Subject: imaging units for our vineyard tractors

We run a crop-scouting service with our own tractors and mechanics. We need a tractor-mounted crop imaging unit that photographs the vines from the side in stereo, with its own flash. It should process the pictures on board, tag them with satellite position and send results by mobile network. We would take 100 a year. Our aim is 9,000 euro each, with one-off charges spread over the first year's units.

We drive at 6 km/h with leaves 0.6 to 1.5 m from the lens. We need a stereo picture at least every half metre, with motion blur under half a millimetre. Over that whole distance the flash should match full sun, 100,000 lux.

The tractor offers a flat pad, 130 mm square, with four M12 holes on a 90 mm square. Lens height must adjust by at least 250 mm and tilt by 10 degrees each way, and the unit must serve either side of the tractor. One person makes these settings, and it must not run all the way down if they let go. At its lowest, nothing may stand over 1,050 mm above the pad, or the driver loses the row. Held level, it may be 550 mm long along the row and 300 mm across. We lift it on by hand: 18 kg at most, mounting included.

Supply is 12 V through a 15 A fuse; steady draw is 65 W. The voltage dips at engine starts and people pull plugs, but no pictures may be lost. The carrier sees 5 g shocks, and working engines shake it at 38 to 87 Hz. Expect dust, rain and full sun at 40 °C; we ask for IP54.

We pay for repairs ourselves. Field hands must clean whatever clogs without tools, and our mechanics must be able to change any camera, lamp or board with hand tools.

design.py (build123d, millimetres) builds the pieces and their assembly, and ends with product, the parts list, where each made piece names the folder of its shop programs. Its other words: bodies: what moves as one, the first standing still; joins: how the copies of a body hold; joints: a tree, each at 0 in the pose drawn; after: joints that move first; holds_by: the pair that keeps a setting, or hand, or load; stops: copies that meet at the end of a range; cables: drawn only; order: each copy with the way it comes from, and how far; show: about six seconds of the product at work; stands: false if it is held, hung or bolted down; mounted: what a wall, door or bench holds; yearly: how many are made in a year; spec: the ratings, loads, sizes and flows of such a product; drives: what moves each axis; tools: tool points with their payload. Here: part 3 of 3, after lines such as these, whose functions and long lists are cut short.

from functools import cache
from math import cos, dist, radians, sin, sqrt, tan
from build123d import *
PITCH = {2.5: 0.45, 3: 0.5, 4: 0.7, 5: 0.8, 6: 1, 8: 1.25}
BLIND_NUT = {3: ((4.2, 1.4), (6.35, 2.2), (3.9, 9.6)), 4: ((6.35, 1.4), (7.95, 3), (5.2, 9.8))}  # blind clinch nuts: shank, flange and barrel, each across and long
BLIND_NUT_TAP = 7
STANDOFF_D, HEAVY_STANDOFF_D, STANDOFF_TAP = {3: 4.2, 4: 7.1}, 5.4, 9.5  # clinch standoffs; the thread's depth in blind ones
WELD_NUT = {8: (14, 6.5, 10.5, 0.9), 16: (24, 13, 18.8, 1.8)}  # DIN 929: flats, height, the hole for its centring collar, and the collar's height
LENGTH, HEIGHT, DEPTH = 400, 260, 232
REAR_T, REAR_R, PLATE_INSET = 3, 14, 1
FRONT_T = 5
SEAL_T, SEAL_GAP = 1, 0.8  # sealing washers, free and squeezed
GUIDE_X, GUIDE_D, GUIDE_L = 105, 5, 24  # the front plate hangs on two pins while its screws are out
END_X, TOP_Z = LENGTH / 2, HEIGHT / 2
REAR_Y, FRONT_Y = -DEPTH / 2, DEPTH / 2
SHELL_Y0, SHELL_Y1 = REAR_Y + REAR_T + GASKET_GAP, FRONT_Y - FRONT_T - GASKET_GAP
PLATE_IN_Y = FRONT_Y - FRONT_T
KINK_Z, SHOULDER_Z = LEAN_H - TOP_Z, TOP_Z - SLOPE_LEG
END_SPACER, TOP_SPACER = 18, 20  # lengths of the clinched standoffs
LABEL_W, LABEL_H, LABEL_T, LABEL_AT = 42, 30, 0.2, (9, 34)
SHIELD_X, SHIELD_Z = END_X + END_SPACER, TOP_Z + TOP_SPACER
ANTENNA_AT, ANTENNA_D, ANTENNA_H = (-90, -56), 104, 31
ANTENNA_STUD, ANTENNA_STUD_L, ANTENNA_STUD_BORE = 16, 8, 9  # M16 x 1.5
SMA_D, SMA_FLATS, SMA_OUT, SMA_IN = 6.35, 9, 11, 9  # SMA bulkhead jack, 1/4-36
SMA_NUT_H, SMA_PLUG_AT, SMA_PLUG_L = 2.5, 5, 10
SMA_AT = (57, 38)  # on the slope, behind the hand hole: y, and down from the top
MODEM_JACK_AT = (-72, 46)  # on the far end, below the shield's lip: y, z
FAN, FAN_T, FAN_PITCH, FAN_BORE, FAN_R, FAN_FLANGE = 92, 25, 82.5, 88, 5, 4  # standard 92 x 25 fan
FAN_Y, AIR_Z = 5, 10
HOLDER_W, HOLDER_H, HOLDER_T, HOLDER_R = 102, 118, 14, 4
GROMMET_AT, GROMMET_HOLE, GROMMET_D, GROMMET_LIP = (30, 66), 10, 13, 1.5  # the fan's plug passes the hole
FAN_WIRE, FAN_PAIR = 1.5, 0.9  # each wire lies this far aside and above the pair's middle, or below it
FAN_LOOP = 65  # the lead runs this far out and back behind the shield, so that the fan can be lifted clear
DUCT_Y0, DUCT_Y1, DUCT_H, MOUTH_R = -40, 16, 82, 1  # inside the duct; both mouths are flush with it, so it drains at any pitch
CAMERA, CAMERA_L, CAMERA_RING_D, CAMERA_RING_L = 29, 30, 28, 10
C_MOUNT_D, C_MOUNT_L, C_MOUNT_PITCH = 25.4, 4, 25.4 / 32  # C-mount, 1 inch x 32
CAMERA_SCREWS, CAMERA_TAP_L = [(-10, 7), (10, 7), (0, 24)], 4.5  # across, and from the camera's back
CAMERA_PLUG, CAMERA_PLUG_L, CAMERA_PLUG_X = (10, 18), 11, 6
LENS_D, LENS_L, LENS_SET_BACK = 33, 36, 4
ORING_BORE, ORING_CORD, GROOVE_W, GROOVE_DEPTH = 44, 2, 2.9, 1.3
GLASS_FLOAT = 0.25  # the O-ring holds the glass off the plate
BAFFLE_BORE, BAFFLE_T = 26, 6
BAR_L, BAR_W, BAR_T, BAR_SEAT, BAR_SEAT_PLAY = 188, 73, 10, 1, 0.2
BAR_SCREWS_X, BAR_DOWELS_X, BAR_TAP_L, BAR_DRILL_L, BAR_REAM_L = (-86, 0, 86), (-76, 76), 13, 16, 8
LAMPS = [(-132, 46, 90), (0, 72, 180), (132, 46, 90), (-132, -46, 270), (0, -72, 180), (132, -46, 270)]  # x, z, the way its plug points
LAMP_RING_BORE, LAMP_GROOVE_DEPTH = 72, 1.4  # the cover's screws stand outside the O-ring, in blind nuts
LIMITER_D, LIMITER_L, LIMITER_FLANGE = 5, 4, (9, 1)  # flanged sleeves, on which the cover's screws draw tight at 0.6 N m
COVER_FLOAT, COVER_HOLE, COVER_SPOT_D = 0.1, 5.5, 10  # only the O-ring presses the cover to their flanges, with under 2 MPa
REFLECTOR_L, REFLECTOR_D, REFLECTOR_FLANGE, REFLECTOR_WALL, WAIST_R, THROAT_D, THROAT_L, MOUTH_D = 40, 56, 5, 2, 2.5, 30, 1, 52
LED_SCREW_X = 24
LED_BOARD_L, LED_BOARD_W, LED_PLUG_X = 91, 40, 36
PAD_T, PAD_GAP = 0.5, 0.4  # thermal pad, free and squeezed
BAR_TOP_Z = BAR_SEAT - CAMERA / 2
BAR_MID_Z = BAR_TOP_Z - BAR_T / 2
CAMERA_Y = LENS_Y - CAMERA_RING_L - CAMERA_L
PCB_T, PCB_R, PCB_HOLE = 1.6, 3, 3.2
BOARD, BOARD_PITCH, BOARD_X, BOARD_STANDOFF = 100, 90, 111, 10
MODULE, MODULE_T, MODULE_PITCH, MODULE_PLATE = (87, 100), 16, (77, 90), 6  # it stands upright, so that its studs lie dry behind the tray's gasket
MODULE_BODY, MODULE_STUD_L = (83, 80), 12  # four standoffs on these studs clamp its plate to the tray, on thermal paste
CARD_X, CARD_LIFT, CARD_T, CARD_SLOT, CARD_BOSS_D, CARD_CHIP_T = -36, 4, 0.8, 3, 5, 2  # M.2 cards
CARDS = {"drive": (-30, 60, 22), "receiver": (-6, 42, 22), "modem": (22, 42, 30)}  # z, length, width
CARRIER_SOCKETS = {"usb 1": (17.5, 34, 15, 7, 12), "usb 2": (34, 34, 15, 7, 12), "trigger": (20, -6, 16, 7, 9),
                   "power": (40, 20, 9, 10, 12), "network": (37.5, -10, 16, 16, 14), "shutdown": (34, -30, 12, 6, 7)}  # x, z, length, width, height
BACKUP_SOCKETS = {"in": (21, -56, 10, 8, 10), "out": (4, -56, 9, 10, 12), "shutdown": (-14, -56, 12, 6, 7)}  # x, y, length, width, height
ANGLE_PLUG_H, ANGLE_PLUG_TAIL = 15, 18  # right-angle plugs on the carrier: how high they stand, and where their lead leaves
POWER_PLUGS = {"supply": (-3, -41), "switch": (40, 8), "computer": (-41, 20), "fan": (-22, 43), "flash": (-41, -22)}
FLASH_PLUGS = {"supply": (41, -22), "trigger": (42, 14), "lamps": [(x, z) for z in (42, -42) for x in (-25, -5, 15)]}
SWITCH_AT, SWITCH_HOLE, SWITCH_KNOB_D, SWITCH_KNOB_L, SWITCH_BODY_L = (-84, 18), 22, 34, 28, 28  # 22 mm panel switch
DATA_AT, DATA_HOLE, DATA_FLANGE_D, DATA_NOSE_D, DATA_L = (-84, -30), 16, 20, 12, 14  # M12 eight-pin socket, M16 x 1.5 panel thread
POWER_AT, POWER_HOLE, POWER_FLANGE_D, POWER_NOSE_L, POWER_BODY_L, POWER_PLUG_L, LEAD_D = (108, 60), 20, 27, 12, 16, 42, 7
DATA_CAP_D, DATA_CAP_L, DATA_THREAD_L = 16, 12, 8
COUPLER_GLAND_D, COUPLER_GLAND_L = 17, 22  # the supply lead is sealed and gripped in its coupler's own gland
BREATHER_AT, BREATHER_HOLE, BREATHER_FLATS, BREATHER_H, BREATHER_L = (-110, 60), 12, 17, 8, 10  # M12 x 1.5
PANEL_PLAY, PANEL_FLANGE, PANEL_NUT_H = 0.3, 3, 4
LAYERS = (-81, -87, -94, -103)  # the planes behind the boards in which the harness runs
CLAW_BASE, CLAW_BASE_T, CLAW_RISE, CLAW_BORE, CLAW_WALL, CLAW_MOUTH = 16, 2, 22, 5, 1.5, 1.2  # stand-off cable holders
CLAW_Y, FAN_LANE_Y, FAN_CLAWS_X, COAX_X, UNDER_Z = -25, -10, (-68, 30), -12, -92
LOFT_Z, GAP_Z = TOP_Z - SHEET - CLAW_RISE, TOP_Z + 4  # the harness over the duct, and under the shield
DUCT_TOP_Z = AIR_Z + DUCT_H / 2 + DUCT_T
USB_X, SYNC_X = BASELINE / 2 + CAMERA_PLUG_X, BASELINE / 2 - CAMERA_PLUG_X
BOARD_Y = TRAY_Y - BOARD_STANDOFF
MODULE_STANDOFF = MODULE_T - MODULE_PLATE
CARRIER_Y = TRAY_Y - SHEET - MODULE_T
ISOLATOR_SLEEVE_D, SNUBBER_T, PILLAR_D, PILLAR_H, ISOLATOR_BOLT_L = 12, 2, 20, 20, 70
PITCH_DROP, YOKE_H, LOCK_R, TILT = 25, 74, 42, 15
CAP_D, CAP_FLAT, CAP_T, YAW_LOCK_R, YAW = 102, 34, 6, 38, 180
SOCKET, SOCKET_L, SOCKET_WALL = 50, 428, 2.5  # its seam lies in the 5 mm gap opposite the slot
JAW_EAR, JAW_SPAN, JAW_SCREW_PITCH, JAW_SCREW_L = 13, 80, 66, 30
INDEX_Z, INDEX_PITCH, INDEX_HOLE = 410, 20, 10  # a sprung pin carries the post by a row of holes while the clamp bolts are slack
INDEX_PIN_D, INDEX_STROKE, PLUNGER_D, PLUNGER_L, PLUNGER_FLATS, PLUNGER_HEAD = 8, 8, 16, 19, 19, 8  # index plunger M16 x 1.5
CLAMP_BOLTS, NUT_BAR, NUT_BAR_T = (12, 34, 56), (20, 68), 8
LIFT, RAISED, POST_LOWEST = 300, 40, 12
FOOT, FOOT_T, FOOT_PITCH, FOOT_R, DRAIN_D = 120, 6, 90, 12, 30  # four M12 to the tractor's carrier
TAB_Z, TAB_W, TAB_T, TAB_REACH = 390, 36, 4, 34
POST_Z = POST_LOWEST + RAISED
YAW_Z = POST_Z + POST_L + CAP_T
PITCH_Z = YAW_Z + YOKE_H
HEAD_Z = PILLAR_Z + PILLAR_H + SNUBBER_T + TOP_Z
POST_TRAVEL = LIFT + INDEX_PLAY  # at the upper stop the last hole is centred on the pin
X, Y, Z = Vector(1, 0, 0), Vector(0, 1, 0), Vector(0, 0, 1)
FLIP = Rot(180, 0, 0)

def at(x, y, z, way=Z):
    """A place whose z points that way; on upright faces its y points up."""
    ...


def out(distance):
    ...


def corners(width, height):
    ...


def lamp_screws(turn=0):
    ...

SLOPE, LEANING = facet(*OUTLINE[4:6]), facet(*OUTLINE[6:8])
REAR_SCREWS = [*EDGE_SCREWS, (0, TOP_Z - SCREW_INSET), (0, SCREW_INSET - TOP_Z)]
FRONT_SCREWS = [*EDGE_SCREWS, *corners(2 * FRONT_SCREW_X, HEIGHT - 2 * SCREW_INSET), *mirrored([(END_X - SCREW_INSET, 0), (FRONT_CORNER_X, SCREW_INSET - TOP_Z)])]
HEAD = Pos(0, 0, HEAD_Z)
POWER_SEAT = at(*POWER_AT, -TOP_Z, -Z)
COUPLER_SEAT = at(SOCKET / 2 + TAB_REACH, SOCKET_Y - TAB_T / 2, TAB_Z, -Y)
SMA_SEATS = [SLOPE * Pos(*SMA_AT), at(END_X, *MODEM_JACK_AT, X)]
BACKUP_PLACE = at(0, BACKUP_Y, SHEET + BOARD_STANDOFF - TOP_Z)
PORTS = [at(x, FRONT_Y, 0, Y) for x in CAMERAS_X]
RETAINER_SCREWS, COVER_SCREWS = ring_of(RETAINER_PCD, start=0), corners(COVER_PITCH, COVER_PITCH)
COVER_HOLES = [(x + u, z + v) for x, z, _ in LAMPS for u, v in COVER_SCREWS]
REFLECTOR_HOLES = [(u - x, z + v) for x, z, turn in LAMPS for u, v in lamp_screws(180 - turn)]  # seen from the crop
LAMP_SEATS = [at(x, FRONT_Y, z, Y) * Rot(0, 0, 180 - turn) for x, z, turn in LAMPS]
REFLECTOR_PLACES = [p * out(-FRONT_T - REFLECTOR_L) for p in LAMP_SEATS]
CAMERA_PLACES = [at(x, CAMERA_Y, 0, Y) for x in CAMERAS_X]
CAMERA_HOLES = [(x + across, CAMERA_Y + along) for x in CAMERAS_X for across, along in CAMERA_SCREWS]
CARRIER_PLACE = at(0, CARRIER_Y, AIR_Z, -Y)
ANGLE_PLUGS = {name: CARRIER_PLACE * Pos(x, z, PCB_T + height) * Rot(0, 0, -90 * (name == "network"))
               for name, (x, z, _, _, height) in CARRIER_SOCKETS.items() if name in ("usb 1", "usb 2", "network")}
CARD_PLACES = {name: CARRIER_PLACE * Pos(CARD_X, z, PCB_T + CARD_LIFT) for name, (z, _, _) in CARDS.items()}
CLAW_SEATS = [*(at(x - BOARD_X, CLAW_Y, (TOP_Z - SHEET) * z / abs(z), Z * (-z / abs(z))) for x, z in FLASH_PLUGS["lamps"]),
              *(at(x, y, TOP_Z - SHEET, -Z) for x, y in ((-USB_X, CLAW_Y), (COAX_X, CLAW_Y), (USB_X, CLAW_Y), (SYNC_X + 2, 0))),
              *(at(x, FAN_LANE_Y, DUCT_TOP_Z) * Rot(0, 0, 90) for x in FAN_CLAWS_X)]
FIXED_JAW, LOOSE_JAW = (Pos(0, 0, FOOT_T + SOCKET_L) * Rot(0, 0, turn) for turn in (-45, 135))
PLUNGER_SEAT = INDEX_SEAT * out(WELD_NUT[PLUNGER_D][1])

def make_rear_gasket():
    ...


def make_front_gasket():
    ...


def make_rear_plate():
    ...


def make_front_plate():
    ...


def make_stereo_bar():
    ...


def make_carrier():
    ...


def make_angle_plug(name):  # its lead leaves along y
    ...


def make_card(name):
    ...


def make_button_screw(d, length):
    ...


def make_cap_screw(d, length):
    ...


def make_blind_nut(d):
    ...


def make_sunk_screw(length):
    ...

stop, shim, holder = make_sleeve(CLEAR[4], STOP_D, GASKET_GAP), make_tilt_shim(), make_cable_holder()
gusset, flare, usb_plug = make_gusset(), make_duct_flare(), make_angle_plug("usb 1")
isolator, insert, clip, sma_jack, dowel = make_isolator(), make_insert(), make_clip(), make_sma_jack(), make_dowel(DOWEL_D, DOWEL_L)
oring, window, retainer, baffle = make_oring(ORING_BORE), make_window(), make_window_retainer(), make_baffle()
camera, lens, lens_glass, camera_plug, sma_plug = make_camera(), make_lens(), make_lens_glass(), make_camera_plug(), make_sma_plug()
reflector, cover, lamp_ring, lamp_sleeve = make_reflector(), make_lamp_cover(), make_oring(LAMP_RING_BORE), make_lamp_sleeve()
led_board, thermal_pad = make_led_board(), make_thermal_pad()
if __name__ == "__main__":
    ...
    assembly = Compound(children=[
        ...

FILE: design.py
        HEAD * CARRIER_PLACE * make_carrier(),  # Carrier-1
        *[HEAD * CARRIER_PLACE * Pos(*p, PCB_T) * make_button_screw(3, 6) for p in corners(*MODULE_PITCH)],  # Carrier screw
        HEAD * CARD_PLACES["drive"] * make_card("drive"),  # Solid-state drive-1
        HEAD * CARD_PLACES["receiver"] * make_card("receiver"),  # Satellite receiver-1
        HEAD * CARD_PLACES["modem"] * make_card("modem"),  # Modem-1
        *[HEAD * p * Pos(CARDS[name][1] - CARD_SLOT, 0, CARD_T) * make_button_screw(2.5, 4) for name, p in CARD_PLACES.items()],  # Card screw
        *[HEAD * ANGLE_PLUGS[name] * usb_plug for name in ("usb 1", "usb 2")],  # USB plug
        HEAD * ANGLE_PLUGS["network"] * make_angle_plug("network"),  # Network plug-1
        HEAD * at(0, SHELL_Y1, 0, Y) * make_front_gasket(),  # Front gasket-1
        *[HEAD * at(x, SHELL_Y1, z, Y) * stop for x, z in FRONT_SCREWS],  # Front spacer
        HEAD * at(0, PLATE_IN_Y, 0, Y) * make_front_plate(),  # Front plate-1
        *[HEAD * at(x, FRONT_Y, z, Y) * make_button_screw(4, 12) for x, z in FRONT_SCREWS],  # Front screw
        *[HEAD * p * out((GLASS_FLOAT - GROOVE_DEPTH) / 2) * oring for p in PORTS],  # O-ring
        *[HEAD * p * out(GLASS_FLOAT) * window for p in PORTS],  # Window
        *[HEAD * p * retainer for p in PORTS],  # Window retainer
        *[HEAD * p * Pos(*q, -FRONT_T) * FLIP * make_button_screw(3, 10) for p in PORTS for q in RETAINER_SCREWS],  # Retainer screw
        *[HEAD * p * out((GLASS_FLOAT - LENS_SET_BACK - BAFFLE_T) / 2) * baffle for p in PORTS],  # Baffle
        HEAD * Pos(0, PLATE_IN_Y, BAR_TOP_Z) * make_stereo_bar(),  # Stereo bar-1
        *[HEAD * at(x, FRONT_Y, BAR_MID_Z, -Y) * dowel for x in BAR_DOWELS_X],  # Dowel
        *[HEAD * at(x, FRONT_Y, BAR_MID_Z, Y) * make_button_screw(5, 16) for x in BAR_SCREWS_X],  # Bar screw
        *[HEAD * p * camera for p in CAMERA_PLACES],  # Camera
        *[HEAD * p * out(CAMERA_L + CAMERA_RING_L) * lens for p in CAMERA_PLACES],  # Lens
        *[HEAD * p * out(CAMERA_L + CAMERA_RING_L) * lens_glass for p in CAMERA_PLACES],  # Lens glass
        *[HEAD * p * Pos(x, 0) * camera_plug for p in CAMERA_PLACES for x in (-CAMERA_PLUG_X, CAMERA_PLUG_X)],  # Camera plug
        *[HEAD * at(*p, BAR_TOP_Z - BAR_T, -Z) * make_cap_screw(3, 12) for p in CAMERA_HOLES],  # Camera screw
        *[HEAD * p * reflector for p in REFLECTOR_PLACES],  # Reflector
        *[HEAD * p * Pos(*q) * make_sunk_screw(10) for p in LAMP_SEATS for q in lamp_screws()],  # Reflector screw
        *[HEAD * p * out(-(PAD_GAP + PAD_T) / 2) * thermal_pad for p in REFLECTOR_PLACES],  # Thermal pad
        *[HEAD * p * out(-PAD_GAP - PCB_T) * led_board for p in REFLECTOR_PLACES],  # LED board
        *[HEAD * p * Pos(x, 0, -PAD_GAP - PCB_T) * FLIP * make_button_screw(3, 8) for p in REFLECTOR_PLACES for x in (-LED_SCREW_X, LED_SCREW_X)],  # LED screw
        *[HEAD * p * out((COVER_FLOAT - LAMP_GROOVE_DEPTH) / 2) * lamp_ring for p in LAMP_SEATS],  # Lamp O-ring
        *[HEAD * p * out(COVER_FLOAT) * cover for p in LAMP_SEATS],  # Lamp cover
        *[HEAD * at(x, FRONT_Y, z, Y) * lamp_sleeve for x, z in COVER_HOLES],  # Lamp sleeve
        *[HEAD * at(x, PLATE_IN_Y, z, -Y) * make_blind_nut(3) for x, z in COVER_HOLES],  # Lamp nut
        *[HEAD * at(x, FRONT_Y + LIMITER_L + LIMITER_FLANGE[1], z, Y) * make_button_screw(3, 14) for x, z in COVER_HOLES],  # Lamp screw
        HEAD * at(0, SHELL_Y0, 0, -Y) * make_rear_gasket(),  # Rear gasket-1
        *[HEAD * at(x, SHELL_Y0, z, -Y) * stop for x, z in REAR_SCREWS],  # Rear spacer
        HEAD * at(0, REAR_Y + REAR_T, 0, -Y) * make_rear_plate(),  # Rear plate-1
        *[HEAD * at(x, REAR_Y, z, -Y) * make_button_screw(4, 10) for x, z in REAR_SCREWS],  # Rear screw
    ])


# ---------------------------------------------------------------- the product
def made(name, material, finish):
    return {name: {"folder": name.lower().replace(" ", "_"), "material": material, "finish": finish}}


def bought(code, *names, **more):
    return {name: {"bought": code, **more} for name in names}


def thread(male, d, pitch, start, end):
    start, end = ([0, 0, p] if isinstance(p, (int, float)) else list(p) for p in (start, end))
    return {"male": male, "d": d, "pitch": pitch, "from": start, "to": end}


def panel_nut(name, d, pitch, height=PANEL_NUT_H, material="brass", finish="nickel"):
    return bought(f"panel nut M{d} x {pitch}", name, material=material, finish=finish, threads=[thread(False, d, pitch, 0, height)])


def screws(size, *names, sealing=False, standard="ISO7380", **more):
    """Stainless screws with a nylon locking patch; those that pass the sealed wall have an O-ring under the head."""
    return bought(f"{standard} {size} with locking patch" + " and O-ring" * sealing, *names, **{**STAINLESS, **more})


def blind_standoff(name, d, length, **more):
    return bought(f"blind clinch standoff M{d}x{length}", name, threads=[thread(False, d, PITCH[d], length, length - STANDOFF_TAP)], **{**STAINLESS, **more})


def blind_nut(name, d):
    shank = BLIND_NUT[d][0][1]
    return bought(f"blind clinch nut M{d}", name, threads=[thread(False, d, PITCH[d], -shank, BLIND_NUT_TAP - shank)], **STAINLESS)


def weld_nuts(d, pitch, *names, finish):
    _, height, _, collar = WELD_NUT[d]
    return bought(f"DIN 929 weld nut M{d} x {pitch}", *names, material=STEEL, finish=finish, threads=[thread(False, d, pitch, -collar, height)])


def copies(name, count, first=1):
    return [f"{name}-{k}" for k in range(first, first + count)]


def put(names, way, travel):
    return {"put": [names] if isinstance(names, str) else names, "from": list(way), "travel": travel}


def reach(names, way, travel, mouth):
    """Put from inside the housing, after coming in through its rear or its front mouth."""
    return {"put": names, "path": [list(way * travel), list(mouth * DEPTH)]}


def group(name, *steps):
    return {"group": name, "steps": list(steps)}


def first(name):
    return {"put": [name]}


def joined(kind, host, names):
    return [[name, host, kind] for name in names]


def in_steps(steps):
    """All copies that these steps put."""
    return [name for step in steps for name in (in_steps(step["steps"]) if "steps" in step else step["put"]) if name[0] != "@"]


SHEET_ALLOY, BAR_ALLOY, EPDM = "aluminium 5052-H32", "aluminium 6061-T6", "rubber EPDM"
STEEL, STRONG_STEEL = "mild steel S235", "structural steel S355"
GREEN, BLACK, BLACK_ANODISED = "#5f9e1e paint", "black paint", "#1c1c1e anodised aluminium"
BLACK_ZINC, YELLOW_ZINC = "#202124 zinc", "#8a6a3f zinc"  # passivated plating: no paint lies in a clamp
STAINLESS = {"material": "stainless steel 304", "finish": "stainless steel"}
MOUNT = "centre-bonded anti-vibration mount 28 x 22 for M8, high-damping silicone, 40 Shore A"

PIECES = {
    **made("Shell", SHEET_ALLOY, GREEN), **made("Floor", SHEET_ALLOY, GREEN), **made("Sun shield", SHEET_ALLOY, GREEN),
    **made("Rear frame", SHEET_ALLOY, GREEN), **made("Front frame", SHEET_ALLOY, GREEN),
    **made("Duct", SHEET_ALLOY, GREEN), **made("Duct flare", SHEET_ALLOY, GREEN), **made("Bulkhead", SHEET_ALLOY, GREEN), **made("Louvre", SHEET_ALLOY, BLACK),
    **made("Doubler", SHEET_ALLOY, "aluminium"), **made("Tray", SHEET_ALLOY, "aluminium"),
    **made("Rear plate", SHEET_ALLOY, "#85807a anodised aluminium"), **made("Front plate", BAR_ALLOY, "#85807a anodised aluminium"),

    # Gaskets and baffles are closed-cell EPDM foam, the filter open-cell polyurethane, and the thermal pads ceramic-filled
    **made("Rear gasket", "foam", "black foam"), **made("Front gasket", "foam", "black foam"), **made("Baffle", "foam", "black foam"),
    **made("Filter", "foam", "dark grey foam"), **made("Tray gasket", "foam", "black foam"),
    **made("Thermal pad", "silicone", "grey rubber"),
    **made("Filter frame", "ASA", "black plastic"), **made("Filter drawer", "ASA", "black plastic"), **made("Heat sink", "aluminium 6063-T6", BLACK_ANODISED),
    **made("Stereo bar", BAR_ALLOY, BLACK_ANODISED), **made("Window retainer", BAR_ALLOY, BLACK_ANODISED),
    **made("Reflector", BAR_ALLOY, "polished aluminium"), **made("Lamp cover", "PC", "clear"),
    **made("LED board", "FR4", "white"), **made("Power board", "FR4", "green"), **made("Flash driver", "FR4", "green"),
    **made("Mount disc", BAR_ALLOY, BLACK_ANODISED), **made("Cradle", STEEL, BLACK_ZINC), **made("Yoke", STRONG_STEEL, BLACK_ZINC),
    **made("Post", STRONG_STEEL, YELLOW_ZINC), **made("Post cap", STEEL, YELLOW_ZINC), **made("Nut bar", STEEL, YELLOW_ZINC),
    **made("Socket", STRONG_STEEL, BLACK_ZINC), **made("Foot", STRONG_STEEL, BLACK_ZINC), **made("Gusset", STEEL, BLACK_ZINC), **made("Lead tab", STEEL, BLACK_ZINC),
    **made("Fixed jaw", STRONG_STEEL, BLACK_ZINC), **made("Loose jaw", STRONG_STEEL, BLACK_ZINC), **made("Clamp plate", STRONG_STEEL, BLACK_ZINC),
    **made("Tilt shim", "stainless steel 304", "stainless steel"),
    **bought("DIN 25201 wedge lock washer M8", "Clamp washer", "Yaw washer", "Tilt washer", material="hardened steel", finish="zinc steel", grams=3),
    **bought("DIN 25201 wedge lock washer M6", "Jaw washer", material="hardened steel", finish="zinc steel", grams=1),
    **bought(f"ISO4762 M6x{JAW_SCREW_L}", "Jaw screw", finish="zinc steel"),  # class 8.8
    **bought("snubbing washer 8.4 x 28 x 2", "Isolator washer", "Stud washer", material=STEEL, finish=BLACK_ZINC),
    **bought("ISO4017 M8x20", "Clamp bolt"), **bought("ISO4017 M8x25", "Yaw pivot bolt", "Yaw lock bolt", "Tilt bolt"),  # class 8.8, zinc plated
    **bought("ISO7040 M8", "Stud nut"),
    **bought(f"ISO4017 M8x{ISOLATOR_BOLT_L}", "Isolator bolt"),  # set in sealant, which fills the holes in floor and doubler and shuts their lap
    **screws("M6x14", "Disc screw", standard="ISO4762"),
    **bought("bonded seal M8, 8.7 x 16 x 1", "Stud seal", **STAINLESS),
    **bought("flanged compression limiter 3.4 x 5 x 4, flange 9 x 1", "Lamp sleeve", **STAINLESS),
    **bought("spacer 4.5 x 8 x 2", "Tray spacer", "Front spacer", "Rear spacer", material="aluminium", finish="aluminium"),
    **weld_nuts(8, PITCH[8], "Yoke nut", "Cradle nut", finish=BLACK_ZINC), **weld_nuts(8, PITCH[8], "Cap nut", finish=YELLOW_ZINC),
    **weld_nuts(PLUNGER_D, 1.5, "Index nut", finish=BLACK_ZINC),
    **bought("spring index plunger M16 x 1.5, pin 8", "Index plunger", grams=32, threads=[thread(True, PLUNGER_D, 1.5, 0, -PLUNGER_L)], **STAINLESS),
    **bought("spring index plunger M16 x 1.5, pin 8", "Index pin", material="stainless steel 304", finish="black plastic", grams=28),
    **screws("M2.5x4", "Card screw"), **screws("M3x6", "Blanking screw", "Carrier screw"), **screws("M3x8", "Board screw", "Backup screw", "LED screw"),
    **screws("M4x8", "Louvre screw", "Clip screw"), **screws("M4x10", "Shield screw"), **screws("M4x20", "Frame screw"), **screws("M4x35", "Fan screw"),
    **screws("M3x8", "Sink screw", sealing=True), **screws("M3x10", "Retainer screw", sealing=True), **screws("M3x14", "Lamp screw"),
    **screws("M4x10", "Rear screw", sealing=True), **screws("M4x12", "Front screw", sealing=True), **screws("M5x16", "Bar screw", sealing=True),
    **screws("M3x8", "Top screw", standard="ISO10642", finish=GREEN), **screws("M3x10", "Reflector screw", standard="ISO10642"),
    **screws("M3x12", "Camera screw", standard="ISO4762"), **screws("M4x10", "Tray screw", standard="ISO4762"),
    **bought("CLINCH M4", "Tray nut", "Clip nut"), **bought("CLINCH M3", "Accessory nut"), **bought("INSERT M4x8", "Insert"),
    **bought("STANDOFF M3x10", "Board standoff", "Backup standoff"), **bought(f"STUD M3x{MODULE_STUD_L}", "Computer stud"),
    **bought(f"hexagon standoff M3 x {MODULE_STANDOFF} with locking patch", "Computer standoff", threads=[thread(False, 3, PITCH[3], 0, MODULE_STANDOFF)], **STAINLESS),
    **blind_nut("Shell nut", 4), **blind_nut("Lamp nut", 3),
    **blind_standoff("End spacer", 4, END_SPACER), **blind_standoff("Top spacer", 3, TOP_SPACER, finish=GREEN),
    **bought("adhesive stand-off cable holder 5 x 22", "Cable holder", material="PA6", finish="white plastic"),
    **bought("ISO2338 4x12", "Dowel"),
    **bought("knurled thumb screw M4x8, head 16, with light locking patch", "Thumb screw", threads=[thread(True, 4, PITCH[4], 0, -8)], **STAINLESS),
    **bought(f"ISO2338 {GUIDE_D}x{GUIDE_L}", "Guide pin", **STAINLESS),
    **bought("ORING 44x2", "O-ring", material=EPDM), **bought("ORING 72x2", "Lamp O-ring", material=EPDM),  # the lamps' rings are 50 Shore A
    **bought(MOUNT, "Isolator", material="silicone", finish="black rubber"),
    **bought(MOUNT, "Isolator sleeve", material=STEEL, finish="zinc steel"),
    **bought(f"spacer 8.4 x {PILLAR_D} x {PILLAR_H}", "Pillar", material="aluminium", finish=BLACK_ANODISED),
    **bought("brushless fan motor with impeller 92 x 25, 12 V 4 W, 3800 rpm, IP55", "Fan frame", material="PBT-GF30", finish="black plastic", grams=70),
    **bought("brushless fan motor with impeller 92 x 25, 12 V 4 W, 3800 rpm, IP55", "Fan rotor", material="PBT-GF30", finish="black plastic", grams=40),
    **bought("wire finger guard 92", "Fan guard", grams=26, **STAINLESS),
    **bought("pipe saddle 22", "Clip", grams=10, **STAINLESS),
    **bought(f"adhesive label {LABEL_W} x {LABEL_H}", "Label", material="PET", finish="white plastic", grams=0.3),
    **bought("GNSS and LTE puck antenna 104", "Antenna", material="ASA", finish="#2b2b2d plastic", grams=230, threads=[thread(True, ANTENNA_STUD, 1.5, 0, -ANTENNA_STUD_L)]),
    **bought("SMA bulkhead jack", "Antenna jack", material="brass", finish="gold", grams=4, threads=[thread(True, SMA_D, 0.706, 0, SMA_OUT)]),
    **{name: {"bought": f"sealing washer {bore}", "material": EPDM, "finish": "black rubber"} for name, bore in (
        ("Jack seal", SMA_D), ("Switch seal", SWITCH_HOLE), ("Data seal", DATA_HOLE), ("Breather seal", BREATHER_HOLE), ("Power seal", POWER_HOLE))},
    **bought("SMA nut 1/4-36", "Jack nut", material="brass", finish="gold", threads=[thread(False, SMA_D, 0.706, 0, SMA_NUT_H)]),
    **bought("SMA right-angle plug", "Antenna plug", material="brass", finish="gold", threads=[thread(False, SMA_D, 0.706, 0, SMA_OUT - SMA_PLUG_AT)]),
    **bought("split two-wire grommet 10, for 1.5 mm wires", "Grommet", material=EPDM, finish="black rubber"),
    **bought("latching main switch 22 mm, 32 V 16 A, IP67", "Main switch", material="PA6", finish="black plastic", grams=40, threads=[thread(True, SWITCH_HOLE, 1, 0, -SWITCH_BODY_L / 2)]),
    **bought("M12 eight-pin panel socket, IP67", "Data socket", material="brass", finish="nickel", grams=22,
             threads=[thread(True, DATA_HOLE, 1.5, 0, -DATA_L), thread(True, DATA_NOSE_D, 1, PANEL_FLANGE, DATA_L)]),
    **bought("M12 sealing cap, IP67", "Data cap", material="PA6", finish="black plastic", grams=2, threads=[thread(False, DATA_NOSE_D, 1, 0, DATA_THREAD_L)]),
    **bought("sealed two-pole panel socket with pins, 20 A, IP67", "Power socket", material="PA6", finish="black plastic", grams=20,
             threads=[thread(True, POWER_HOLE, 1, 0, -POWER_BODY_L), thread(True, POWER_HOLE, 1, PANEL_FLANGE, POWER_NOSE_L)]),
    **bought("two-pole bayonet bulkhead socket with pins, sealed back and cable gland, 20 A, IP68", "Supply coupler", material="PA6", finish="black plastic", grams=28,
             threads=[thread(True, POWER_HOLE, 1, 0, -POWER_BODY_L)]),
    **bought("sealed two-pole cable plug with female contacts, 20 A, IP67", "Power plug", material="PA6", finish="black plastic", grams=25, threads=[thread(False, POWER_HOLE, 1, 0, POWER_NOSE_L - PANEL_FLANGE)]),
    **bought("membrane breather M12 x 1.5", "Breather", material="PA6", finish="black plastic", grams=3, threads=[thread(True, BREATHER_HOLE, 1.5, 0, -BREATHER_L)]),
    **panel_nut("Antenna nut", ANTENNA_STUD, 1.5), **panel_nut("Data nut", DATA_HOLE, 1.5),
    **panel_nut("Switch nut", SWITCH_HOLE, 1, material="PA6", finish="black plastic"), **panel_nut("Power nut", POWER_HOLE, 1, material="PA6", finish="black plastic"),
    **panel_nut("Breather nut", BREATHER_HOLE, 1.5, material="PA6", finish="black plastic"),
    **bought("coated window 50 x 3", "Window", material="glass", finish="clear", grams=15),
    **bought("global-shutter colour camera 5 MP, USB 3, 5 V 3 W", "Camera", material="aluminium", finish="#30343c paint", grams=55,
             threads=[thread(False, C_MOUNT_D, C_MOUNT_PITCH, CAMERA_L + CAMERA_RING_L, CAMERA_L + CAMERA_RING_L - C_MOUNT_L - 2),
                      *(thread(False, 3, PITCH[3], (x, -CAMERA / 2, z), (x, CAMERA_TAP_L - CAMERA / 2, z)) for x, z in CAMERA_SCREWS)]),
    **bought("C-mount lens 8 mm f/2.8, locked", "Lens", material="aluminium", finish=BLACK_ANODISED, grams=50, threads=[thread(True, C_MOUNT_D, C_MOUNT_PITCH, 0, -C_MOUNT_L)]),
    **bought("C-mount lens 8 mm f/2.8, locked", "Lens glass", material="glass", finish="clear", grams=35),
    **bought("right-angle locking plug", "Camera plug", material="PA6", finish="black plastic", grams=6),
    **bought("right-angle locking USB 3 A plug", "USB plug", material="PA6", finish="black plastic", grams=7),
    **bought("right-angle RJ45 plug", "Network plug", material="PA6", finish="black plastic", grams=7),
    **bought("buck-boost converter i7C4W012A050V with baseplate, 9 to 53 V in, set to 12 V", "Converter", material="aluminium", finish="aluminium", grams=50),
    **bought("supercapacitor backup supply 12 V 5 A, 4 x 100 F, with power-fail signal, output latch and restart", "Backup supply",
             material="FR4", finish="green plastic", grams=140),
    **bought("vision computer module 100 x 87, 12 V 40 W", "Computer", material="aluminium", finish="#30343c paint", grams=280),
    **bought("carrier board 105 x 92, 12 V", "Carrier", material="FR4", finish="#1d4f8c plastic", grams=105,
             threads=[thread(False, 2.5, PITCH[2.5], (CARD_X + length - CARD_SLOT, z, PCB_T + CARD_LIFT), (CARD_X + length - CARD_SLOT, z, PCB_T)) for z, length, _ in CARDS.values()]),
    **bought("M.2 2260 solid-state drive 1 TB", "Solid-state drive", material="FR4", finish="black plastic", grams=7),
    **bought("M.2 2242 GNSS card", "Satellite receiver", material="FR4", finish="nickel", grams=6),
    **bought("M.2 3042 LTE card", "Modem", material="FR4", finish="nickel", grams=8),
}

SLOPE_OUT, LEANING_OUT, JAW_OUT = Plane(SLOPE).z_dir, Plane(LEANING).z_dir, Plane(LOOSE_JAW).y_dir

BASE_STEPS = [
    first("Socket-1"), put("Index nut-1", -Y, 20), put("Lead tab-1", X, 20), put("Foot-1", -Z, 20), put(copies("Gusset", 4), Z, 20), put("Fixed jaw-1", Z, 20),
    put("Supply coupler-1", -Y, 50), put("Power nut-2", Y, 45)]
POST_STEPS = [group("cap", first("Post cap-1"), put("Cap nut-1", -Z, 20)), first("Post-1"), put("Nut bar-1", -Z, 100), put("@cap", Z, 20)]
CLAMP_STEPS = [put("Clamp plate-1", Y, 15), put(copies("Clamp washer", len(CLAMP_BOLTS)), Y, 15), put(copies("Clamp bolt", len(CLAMP_BOLTS)), Y, 30)]
JAW_STEPS = [put("Loose jaw-1", JAW_OUT, 30), put(copies("Jaw washer", 2), JAW_OUT, 15), put(copies("Jaw screw", 2), JAW_OUT, 35)]
YOKE_STEPS = [first("Yoke-1"), put("Yoke nut-1", Z, 20)]
YAW_PIVOT_STEPS = [put("Yaw washer-1", Z, 80), put("Yaw pivot bolt-1", Z, 90)]
YAW_LOCK_STEPS = [put("Yaw washer-2", -Z, 15), put("Yaw lock bolt-1", -Z, 30)]
CRADLE_STEPS = [
    first("Cradle-1"), put(copies("Cradle nut", 2), X, 15), put(copies("Cradle nut", 2, 3), -X, 15), put("Mount disc-1", Z, 20),
    put(copies("Disc screw", 4), -Z, 30), *(put([f"Isolator-{k}", f"Isolator sleeve-{k}"], Z, 30) for k in range(1, 5)),
    put(copies("Isolator washer", 4), Z, 20), put(copies("Isolator washer", 4, 5), -Z, 20), put(copies("Pillar", 4), Z, 20), put(copies("Isolator bolt", 4), -Z, 80)]
HOUSING_STEPS = [
    group("duct", first("Bulkhead-1"), put(copies("Tray nut", 8), Y, 10), put("Duct-1", Y, 20), put(copies("Duct flare", 2), Y, 20)),
    # Spacers and nuts are clinched into the bare, open shell, before anything is welded in
    first("Shell-1"), put(copies("End spacer", 4), X, 25), put(copies("End spacer", 2, 5), -LEANING_OUT, 25), put(copies("Top spacer", 4), -Z, 25),
    put(copies("Shell nut", 4), X, 15), put(copies("Shell nut", 4, 5), -X, 15),
    group("floor", first("Doubler-1"), put(copies("Backup standoff", 4), -Z, 15), put("Floor-1", -Z, 20)),
    put("@duct", Y, 200), put("@floor", -Z, 30), put("Rear frame-1", -Y, 20), put("Front frame-1", Y, 20), put(copies("Guide pin", 2), Y, 15),
    *(reach([f"Cable holder-{k}"], Plane(p).z_dir, 26, Y if k > 10 else -Y) for k, p in enumerate(CLAW_SEATS, 1)),
    put("Label-1", SLOPE_OUT, 10),
    *(reach([f"{name}-{k}"], way, 35, mouth) for k, way, mouth in ((1, -SLOPE_OUT, Y), (2, -X, -Y)) for name in ("Jack seal", "Antenna jack")),
    put("Jack nut-1", SLOPE_OUT, 20), put("Jack nut-2", X, 20), put("Grommet-1", -X, 10),
    put(["Switch seal-1", "Data seal-1"], X, 10), put(["Main switch-1", "Data socket-1"], X, 40), put(["Switch nut-1", "Data nut-1"], -X, 35), put("Data cap-1", X, 20),
    put(["Breather seal-1", "Power seal-1"], -Z, 10), put(["Breather-1", "Power socket-1"], -Z, 30), put(["Breather nut-1", "Power nut-1"], Z, 20),
    put(copies("Louvre screw", 2), X, 20)]  # they stay set, the louvre's thickness off the shell
SHIELD_STEPS = [
    first("Sun shield-1"), put(copies("Accessory nut", 5), -Z, 10), put(copies("Clip nut", 2), X, 10),
    put(copies("Blanking screw", 5), Z, 15), put(copies("Clip", 2), -X, 20), put(copies("Clip screw", 2), -X, 40),
    put("Antenna-1", Z, 20), put("Antenna nut-1", -Z, 15)]
TRAY_STEPS = [
    first("Tray-1"), put(copies("Board standoff", 8) + copies("Computer stud", 4), Y, 25), put("Heat sink-1", Y, 20), put(copies("Sink screw", 4), -Y, 20),
    group("power", first("Power board-1"), put("Converter-1", -Y, 10)), put("@power", -Y, 30), put("Flash driver-1", -Y, 30), put(copies("Board screw", 8), -Y, 20),
    put("Computer-1", -Y, 30), put(copies("Computer standoff", 4), -Y, 20), put("Carrier-1", -Y, 20),
    put(copies("Carrier screw", 4), -Y, 20), {"put": ["Solid-state drive-1", "Satellite receiver-1", "Modem-1"], "path": [[CARD_SLOT + 0.5, 0, 0], [0, -30, 0]]},
    put(copies("Card screw", 3), -Y, 20)]
OPTICS_STEPS = [
    group("stereo pair", first("Stereo bar-1"), put(copies("Camera", 2), Z, 20), put(copies("Camera screw", 6), -Z, 20),
          *(put([f"Lens-{k}", f"Lens glass-{k}"], Y, 50) for k in (1, 2)), put(copies("Camera plug", 4), -Y, 15)),
    first("Front plate-1"), put(copies("Lamp nut", len(COVER_HOLES)), -Y, 15), put(copies("Dowel", 2), Y, 20),
    put(copies("O-ring", 2), Y, 10), put(copies("Window", 2), Y, 10),
    put(copies("Window retainer", 2), Y, 15), put(copies("Retainer screw", 8), -Y, 20),
    put(copies("Reflector", 6), -Y, 20), put(copies("Reflector screw", len(REFLECTOR_HOLES)), Y, 20),
    put(copies("Lamp O-ring", 6), Y, 10), put(copies("Lamp cover", 6), Y, 10),
    put(copies("Lamp sleeve", len(COVER_HOLES)), Y, 10), put(copies("Lamp screw", len(COVER_HOLES)), Y, 25),
    put(copies("Thermal pad", 6), -Y, 10), put(copies("LED board", 6), -Y, 20), put(copies("LED screw", 12), -Y, 15),
    put(copies("Baffle", 2), -Y, 15), put("@stereo pair", -Y, 50), put(copies("Bar screw", 3), Y, 25)]
HEAD_STEPS = [
    group("cradle", *CRADLE_STEPS), put("@cradle", Z, 85), put(copies("Tilt shim", 2), Y, 50),
    put(copies("Tilt washer", 2), -X, 15), put(copies("Tilt washer", 2, 3), X, 15), put(copies("Tilt bolt", 2), -X, 30), put(copies("Tilt bolt", 2, 3), X, 30),
    put(copies("Stud washer", 4), Z, 30), group("housing", *HOUSING_STEPS), put("@housing", Z, 40), put(copies("Stud seal", 4), Z, 20), put(copies("Stud nut", 4), Z, 20),
    reach(["Backup supply-1"], Z, 20, -Y), put(copies("Backup screw", 4), Z, 15),
    group("shield", *SHIELD_STEPS), put("@shield", -Y, 280),
    put(copies("Top screw", 4), Z, 20), put(copies("Shield screw", 4), -X, 20), put(copies("Shield screw", 2, 5), LEANING_OUT, 20),
    put("Antenna plug-1", SLOPE_OUT, 30), put("Antenna plug-2", X, 30),  # they hang on the antenna's leads, and go on once the shield is in place
    group("filter", first("Filter frame-1"), put(copies("Insert", 4), -X, 15)), put("@filter", -X, 60),
    put(copies("Frame screw", 4), -X, 30), put(["Fan frame-1", "Fan rotor-1"], -X, 40), put("Fan guard-1", -X, 15), put(copies("Fan screw", 4), -X, 45),
    put("Tray gasket-1", -Y, 90), put(copies("Tray spacer", 8), -Y, 90), group("tray", *TRAY_STEPS), put("@tray", -Y, 140), put(copies("Tray screw", 8), -Y, 30),
    put("Front gasket-1", Y, 50), put(copies("Front spacer", len(FRONT_SCREWS)), Y, 10),
    group("optics", *OPTICS_STEPS), put("@optics", Y, 130), put(copies("Front screw", len(FRONT_SCREWS)), Y, 20),
    put([*copies("USB plug", 2), "Network plug-1"], -Y, 45),
    put("Rear gasket-1", -Y, 15), put(copies("Rear spacer", 6), -Y, 10), put("Rear plate-1", -Y, 15), put(copies("Rear screw", 6), -Y, 20), put("Power plug-1", -Z, 20),
    group("drawer", first("Filter drawer-1"), put("Filter-1", -X, 15)), put("@drawer", Y, 180),
    put("Louvre-1", -Z, 130), put(copies("Thumb screw", 2), X, 20)]  # by hand, with the shield in place


def lead(d, finish, *points):
    """A cable on the head, along these corners, bent to a little over three diameters."""
    points = [Vector(p) + Z * HEAD_Z for p in points]
    ways = [(b - a).normalized() for a, b in zip(points, points[1:])]
    through = [(points[0], ways[0])]
    for corner, u, v in zip(points[1:], ways, ways[1:]):
        run = (3 * d + 0.5) * tan(radians(u.get_angle(v)) / 2)
        through += [(corner - u * run, u), (corner + v * run, v)]
    through.append((points[-1], ways[-1]))
    return {"d": d, "finish": finish, "through": [["head", list(p), list(way)] for p, way in through]}


def riser(x, z, y0, y1):
    """From a socket straight toward the rear plate."""
    return [(x, y0, AIR_Z + z), (x, y1, AIR_Z + z)]


def from_board(side, plug, layer):
    return riser(side * BOARD_X + plug[0], plug[1], BOARD_Y - PCB_T, layer)


def from_carrier(name, layer, shift=0):
    x, z, _, _, height = CARRIER_SOCKETS[name]
    return riser(x + shift, z, CARRIER_Y - PCB_T - height / 2, layer)


def to_backup(name, start, *corners_on_the_way):
    """From a socket on the tray, down behind it, into a socket of the backup supply."""
    x, y, _, _, height = BACKUP_SOCKETS[name]
    end = (BACKUP_PLACE * Pos(x, y, PCB_T + height / 2)).position
    return [*start, *((u, start[1][1], z) for u, z in corners_on_the_way), (end.X, end.Y, UNDER_Z), tuple(end)]


def from_plug(name):
    """Where its lead leaves a right-angle plug."""
    tail = (ANGLE_PLUGS[name] * Pos(0, ANGLE_PLUG_TAIL)).position
    return tail.X, LAYERS[1], tail.Z


def from_card(name, x):
    return riser(x, CARDS[name][0], CARRIER_Y - PCB_T - CARD_LIFT - CARD_T - CARD_CHIP_T, LAYERS[0])


def from_camera(x, z):
    return [(x, CAMERA_Y - CAMERA_PLUG_L / 2, CAMERA_PLUG[1] / 2), (x, CAMERA_Y - CAMERA_PLUG_L / 2, z)]


def on_slope(y, along, height):
    return tuple((SLOPE * Pos(y, along, height)).position)


def lamp_lead(plug, lamp):
    x, z, turn = lamp
    side, y = (1 if z > 0 else -1), PLATE_IN_Y - REFLECTOR_L + 2
    start = from_board(-1, plug, LAYERS[2])
    run, level, over = start[0][0], side * LOFT_Z, LOFT_Z + 8
    end = (x + LED_PLUG_X * cos(radians(turn)), y, z + LED_PLUG_X * sin(radians(turn)))
    ahead = ([(x, y, level)] if x < 0 else [(run, 45, level), (-70, y, z)] if x == 0 else [(run, y, level), (x, y, level)] if z < 0 else
             [(run, 20, level), (run, 45, over), (run, y, over), (x, y, over)])
    return lead(3.5, BLACK_LEAD, *start, (run, LAYERS[2], level), *ahead, end)


def fan_lead(finish, shift):
    (x, board, height), _ = from_board(1, POWER_PLUGS["fan"], LAYERS[1])
    (y, z), high, low, drop, entry = GROMMET_AT, LOFT_Z - 10, DUCT_TOP_Z + CLAW_RISE, -150, -END_X - HOLDER_T - 6
    gap, out_z, back_z = -END_X - 7.5, z + 10.5, z + 21
    points = [(x, board - shift, height), (x, LAYERS[1], height), (x, LAYERS[1], high), (x, DUCT_Y0, high), (x, FAN_LANE_Y, low), (drop, FAN_LANE_Y, low),
              (drop, y, z), (gap, y, z), (gap, y, out_z), (gap, y + FAN_LOOP, out_z), (gap, y + FAN_LOOP, back_z), (gap, y - 5, back_z),
              (gap, y - 5, z + 7), (entry, y - 5, z - 5), (entry, y - 5, AIR_Z + FAN / 2 - shift)]
    return lead(FAN_WIRE, finish, *[Vector(p) + Vector(shift, shift, shift) for p in points])


BLACK_LEAD, RED_LEAD, GREY_LEAD, BLUE_LEAD = "black rubber", "red plastic", "grey plastic", "blue plastic"
JACK_IN = [[tuple((p * out(-SMA_IN - run)).position) for run in (18, 0)] for p in SMA_SEATS]
JACK_OUT = [[on_slope(100, -4, SMA_OUT), on_slope(100, SMA_AT[1], SMA_OUT), on_slope(SMA_AT[0] + SMA_FLATS / 2, SMA_AT[1], SMA_OUT)],
            [(152, MODEM_JACK_AT[0], 138), *((END_X + SMA_OUT, MODEM_JACK_AT[0], z) for z in (SHOULDER_Z, MODEM_JACK_AT[1] + SMA_FLATS / 2))]]
LEAD_ENDS = [list(p.position) for p in (HEAD * POWER_SEAT * out(SEAL_GAP + PANEL_FLANGE + POWER_PLUG_L), COUPLER_SEAT * out(-POWER_BODY_L - COUPLER_GLAND_L))]
SUPPLY_IN = from_board(1, POWER_PLUGS["supply"], LAYERS[3])
TRIGGER_OUT = from_carrier("trigger", LAYERS[3], 5)
USB_IN = [[(*from_plug(name)[:2], LOFT_Z), from_plug(name)] for name in ("usb 1", "usb 2")]

# Rails
#   Battery, 9 to 32 V, 8 A at most, fused 15 A at the tractor, whose harness plugs on to the supply coupler; every live end has female contacts.
#     From there: supply lead, floor socket, 10 A fuse, main switch, power board. Its clamp holds a load dump under 53 V, and all behind it bears 55.
#   12 V, 5.4 A of 8 at the lowest supply, from the converter on the power board: fan (0.35 A) and backup supply (5 A at most; it charges with what its load leaves).
#     The fan's thin lead leaves the housing, and has a 1.1 A resettable fuse of its own.
#   Buffered 12 V, 4.3 A, from the backup supply: carrier with computer, cards and cameras. Its capacitors give 750 J: 14 s at full load, 50 s at the 15 W of a halt.
#   57 V, 35 mA, from that board's step-up, by a 0.25 A fuse: flash driver, whose bank gives six lamps 4.2 A each for 200 us, five times a second: 0.24 W a lamp.
#     The flash is 1.4 kW and about 65 kcd, which is 100 klx on a canopy 0.8 m away.
#   5 V, 1.2 A, from the carrier's USB sockets: both cameras. 3.3 V from the carrier: drive, modem, receiver and antenna.
# Loads and inputs
#   Fan motor: its own brushless driver, on the red and black pair. Lamps: the flash driver's MOSFET and their own current sinks, one two-core lead each.
#   Cameras: USB to the carrier. The carrier's trigger goes to the flash driver and to both cameras.
#   Antenna: two coaxial leads by the jacks to receiver and modem. Data socket: Ethernet to the carrier.
#   The main switch lies in the live core and stops fan and flash at once. There is no brake or encoder.
#   When the 12 V fails (switch, engine start, pulled plug), the backup supply takes over and tells the carrier by the shutdown lead. The computer stops
#     taking pictures and flushes its drive; after 5 s without supply it halts, and signals the backup supply to cut its output. That restarts it when the 12 V returns.
#     After a cold start, logging begins once the capacitors are charged.
#   Battery, switch, computer, shutdown, fan, flash supply, trigger and lamps each have a plug of another family.
# Each lead but the fan's is drawn as one strand with all its cores, and without its plugs on the boards or its spare loop for service
CABLES = [
    {"d": LEAD_D, "finish": BLACK_LEAD, "through": [  # supply lead, with a drip loop that gives the slack for height and yaw
        ["head", LEAD_ENDS[0], [0, 0, -1]], ["base", [150, 110, 170], [0, 0, -1]], ["base", [105, 95, 120], [-0.95, -0.31, 0]],
        ["base", [LEAD_ENDS[1][0], 80, 170], [0, 0, 1]], ["base", [LEAD_ENDS[1][0], 80, TAB_Z - 40], [0, 0, 1]], ["base", LEAD_ENDS[1], [0, -1, 0]]]},
    lead(5, RED_LEAD, (*POWER_AT, POWER_BODY_L - SEAL_GAP - TOP_Z), (*POWER_AT, UNDER_Z), (POWER_AT[0], LAYERS[3], UNDER_Z), *SUPPLY_IN[::-1]),
    lead(5, RED_LEAD, (END_X + SEAL_GAP - SWITCH_BODY_L, *SWITCH_AT), *from_board(1, POWER_PLUGS["switch"], SWITCH_AT[0])[::-1]),
    lead(4, RED_LEAD, *to_backup("in", from_board(1, POWER_PLUGS["computer"], LAYERS[2]), (84, 10), (84, -35))),
    lead(4, RED_LEAD, *to_backup("out", from_carrier("power", LAYERS[2]), (58, 14), (58, -28), (22, -62))),
    lead(2.5, GREY_LEAD, *to_backup("shutdown", from_carrier("shutdown", LAYERS[1]), (-14, -62))),
    lead(4, RED_LEAD, *from_board(1, POWER_PLUGS["flash"], LAYERS[3]), *from_board(-1, FLASH_PLUGS["supply"], LAYERS[3])[::-1]),
    fan_lead(RED_LEAD, FAN_PAIR), fan_lead(BLACK_LEAD, -FAN_PAIR),
    *(lamp_lead(plug, lamp) for plug, lamp in zip(FLASH_PLUGS["lamps"], LAMPS)),
    lead(4, BLUE_LEAD, *from_camera(-USB_X, LOFT_Z), (-USB_X, LAYERS[1], LOFT_Z), *USB_IN[0]),
    lead(4, BLUE_LEAD, *from_camera(USB_X, LOFT_Z), (USB_X, DUCT_Y0, LOFT_Z), *USB_IN[1]),
    lead(2.5, GREY_LEAD, *from_carrier("trigger", LAYERS[1], -5), *from_board(-1, FLASH_PLUGS["trigger"], LAYERS[1])[::-1]),
    lead(2.5, GREY_LEAD, *TRIGGER_OUT, *((TRIGGER_OUT[0][0], y, LOFT_Z) for y in (LAYERS[3], BOARD_Y)), (SYNC_X + 2, FAN_LANE_Y, LOFT_Z),
         *from_camera(SYNC_X + 2, LOFT_Z)[::-1]),
    lead(2.5, GREY_LEAD, *from_camera(SYNC_X - 2, CAMERA), *from_camera(-SYNC_X, CAMERA)[::-1]),
    lead(4, BLUE_LEAD, (END_X + SEAL_GAP - DATA_L, *DATA_AT), (160, *DATA_AT), (120, *from_plug("network")[1:]), from_plug("network")),
    lead(2, BLACK_LEAD, *from_card("receiver", COAX_X), (COAX_X, LAYERS[0], LOFT_Z), (COAX_X, SMA_AT[0], LOFT_Z), *JACK_IN[0]),
    lead(2, BLACK_LEAD, *from_card("modem", -4), (-4, LAYERS[0], 88), (150, LAYERS[0], 88), *JACK_IN[1]),
    lead(3, BLACK_LEAD, (ANTENNA_AT[0] + 2, ANTENNA_AT[1], SHIELD_Z), (ANTENNA_AT[0] + 2, ANTENNA_AT[1], GAP_Z), (-100, -111, GAP_Z),  # it droops out over the rear plate
         (-28, -115, 137), (-4, -119, 133), (24, -119, 124), (50, -119, 130), (55, -111, 143), (62, MODEM_JACK_AT[0], 138), *JACK_OUT[1]),
    lead(3, BLACK_LEAD, (ANTENNA_AT[0] - 2, ANTENNA_AT[1], SHIELD_Z), (ANTENNA_AT[0] - 2, ANTENNA_AT[1], GAP_Z), (-100, 100, 138), *JACK_OUT[0])]

product = {
    "name": "Tractor-mounted crop imaging unit",
    "yearly": 100,
    "pieces": PIECES,
    "bodies": {
        "base": in_steps(BASE_STEPS) + in_steps(JAW_STEPS) + ["Index plunger-1"],
        "index pin": ["Index pin-1"],
        "post": in_steps(POST_STEPS) + in_steps(CLAMP_STEPS) + in_steps(YAW_PIVOT_STEPS),
        "yoke": in_steps(YOKE_STEPS) + in_steps(YAW_LOCK_STEPS),
        "head": [name for name in in_steps(HEAD_STEPS) if name != "Fan rotor-1"],
        "rotor": ["Fan rotor-1"]},
    "joins": [
        # MIG fillets on the steel mount, projection welds under its nuts, TIG seams on the housing
        *joined("weld", "Socket-1", ["Foot-1", "Lead tab-1", "Index nut-1", "Fixed jaw-1", *copies("Gusset", 4)]), *joined("weld", "Foot-1", copies("Gusset", 4)),
        *joined("weld", "Post-1", ["Nut bar-1", "Post cap-1"]), *joined("weld", "Post cap-1", ["Cap nut-1"]),
        *joined("weld", "Yoke-1", ["Yoke nut-1"]), *joined("weld", "Cradle-1", copies("Cradle nut", 4)),
        *joined("weld", "Shell-1", ["Floor-1", "Rear frame-1", "Front frame-1", "Bulkhead-1", *copies("Duct flare", 2)]),
        *joined("weld", "Floor-1", ["Rear frame-1", "Front frame-1"]), *joined("weld", "Bulkhead-1", ["Duct-1", *copies("Duct flare", 2)]),
        *joined("weld", "Duct-1", copies("Duct flare", 2)),
        *joined("weld", "Doubler-1", ["Floor-1", "Rear frame-1", "Front frame-1"]),  # stitched to the floor; web and flanges are welded all along to the frames
        # All standoffs and clinch nuts are self-clinching: the sheet flows into a groove under their heads
        *joined("crimp", "Shell-1", copies("End spacer", 6) + copies("Top spacer", 4) + copies("Shell nut", 8)),
        *joined("crimp", "Front plate-1", copies("Lamp nut", len(COVER_HOLES))),
        *joined("press", "Tray-1", copies("Board standoff", 8) + copies("Computer stud", 4)), *joined("press", "Doubler-1", copies("Backup standoff", 4)),
        *joined("press", "Sun shield-1", copies("Accessory nut", 5) + copies("Clip nut", 2)), *joined("press", "Bulkhead-1", copies("Tray nut", 8)),
        *joined("press", "Filter frame-1", copies("Insert", 4)),  # knurled, and melted in
        ["Filter drawer-1", "Filter frame-1", "snap"],
        *joined("press", "Front plate-1", copies("Dowel", 2)), *joined("press", "Front frame-1", copies("Guide pin", 2)),
        # Each camera and USB plug is pushed in and held by its own two lock screws, and the network plug by its latch
        *joined("press", "Carrier-1", [*copies("USB plug", 2), "Network plug-1"]),
        *joined("press", "Camera-1", copies("Camera plug", 2)), *joined("press", "Camera-2", copies("Camera plug", 2, 3)),
        *joined("glue", "Shell-1", ["Label-1", *copies("Cable holder", 3), *copies("Cable holder", 4, 7)]),
        *joined("glue", "Floor-1", copies("Cable holder", 3, 4)),
        *joined("glue", "Duct-1", copies("Cable holder", 2, 11)),
        ["Converter-1", "Power board-1", "solder"],
        ["Rear gasket-1", "Rear frame-1", "glue"], ["Front gasket-1", "Front frame-1", "glue"], ["Tray gasket-1", "Bulkhead-1", "glue"]],
    # Height, yaw and pitch are set by hand with their M8 bolts slack, and clamped metal on metal with them drawn to 22 N m: the pitch then holds about 210 N m.
    # The index pin carries the post meanwhile; let go, it springs into the next hole. The jaws' two M6 screws are slackened too, and drawn first, to 6 N m.
    "joints": [
        {"name": "index", "type": "slide", "on": "base", "moves": "index pin", "at": list(PLUNGER_SEAT.position), "axis": [0, -1, 0], "range": [0, INDEX_STROKE]},
        {"name": "height", "type": "slide", "on": "base", "moves": "post", "at": [0, 0, POST_Z], "axis": [0, 0, 1], "range": [-RAISED, POST_TRAVEL - RAISED],
         "after": {"index": INDEX_STROKE}, "holds_by": ["Index pin-1", "Post-1"]},
        {"name": "yaw", "type": "hinge", "on": "post", "moves": "yoke", "at": [0, 0, YAW_Z], "axis": [0, 0, 1], "range": [0, YAW],
         "holds_by": ["Yaw washer-2", "Post cap-1"]},
        {"name": "pitch", "type": "hinge", "on": "yoke", "moves": "head", "at": [0, 0, PITCH_Z], "axis": [1, 0, 0], "range": [-TILT, TILT],
         "holds_by": ["Tilt washer-2", "Yoke-1"]},
        {"name": "fan", "type": "hinge", "on": "head", "moves": "rotor", "at": [-END_X - HOLDER_T - FAN_T / 2, FAN_Y, HEAD_Z + AIR_Z], "axis": [1, 0, 0]}],
    "stops": [
        {"joint": "height", "at": -RAISED, "between": ["Clamp bolt-1", "Socket-1"]}, {"joint": "height", "at": POST_TRAVEL - RAISED, "between": ["Clamp bolt-3", "Socket-1"]},
        *({"joint": "yaw", "at": end, "between": ["Yaw lock bolt-1", "Post cap-1"]} for end in (0, YAW)),
        *({"joint": "pitch", "at": end, "between": ["Tilt bolt-2", "Yoke-1"]} for end in (-TILT, TILT))],
    "drives": [{"joint": "fan", "by": ["Fan frame-1", "Fan rotor-1"], "rated": 0.006, "peak": 0.012, "speed": 3800 * 6, "brake": False}],
    "tools": [{"on": "Front plate-1", "at": [0, FRONT_Y, HEAD_Z], "payload_kg": 0}],  # it carries nothing but its cameras
    "cables": CABLES,
    "order": [
        *BASE_STEPS, group("post", *POST_STEPS), put("@post", Z, SOCKET_L), *CLAMP_STEPS, *JAW_STEPS, put(["Index plunger-1", "Index pin-1"], -Y, 40),
        group("yoke", *YOKE_STEPS), put("@yoke", Z, 20), *YAW_PIVOT_STEPS, *YAW_LOCK_STEPS, *HEAD_STEPS],
    "show": [
        {"move": {"index": INDEX_STROKE}, "seconds": 0.2}, {"move": {"height": 8 * INDEX_PITCH}, "seconds": 1}, {"move": {"index": 0}, "seconds": 0.2},
        {"move": {"yaw": YAW}, "seconds": 1.4}, {"move": {"pitch": 12}, "seconds": 0.5},
        {"light": True, "move": {"fan": 1080}, "seconds": 1.4, "steady": True}, {"move": {"index": INDEX_STROKE}, "seconds": 0.2},
        {"move": {"height": 0, "yaw": 0, "pitch": 0, "fan": 2160}, "seconds": 1.6}, {"move": {"index": 0}, "seconds": 0.2}],
    "stands": False,
    "mounted": ["Foot-1"],
    "spec": {
        "grams": 15200,
        "volts": 12, "watts": 65, "ip": 54,
        "loads": [  # 5 g on the unit along each axis; the pitch moment is that inertia, and nothing pushes on the covers
            {"joint": "pitch", "newton_metres": 95}, *({"on": "Doubler-1", "newtons": 460, "way": way, "at": [0, 0, HEAD_Z]} for way in ([1, 0, 0], [0, 1, 0], [0, 0, -1]))],
        "mates": [["Foot-1", f"holes {FOOT_PITCH}"]]},
}
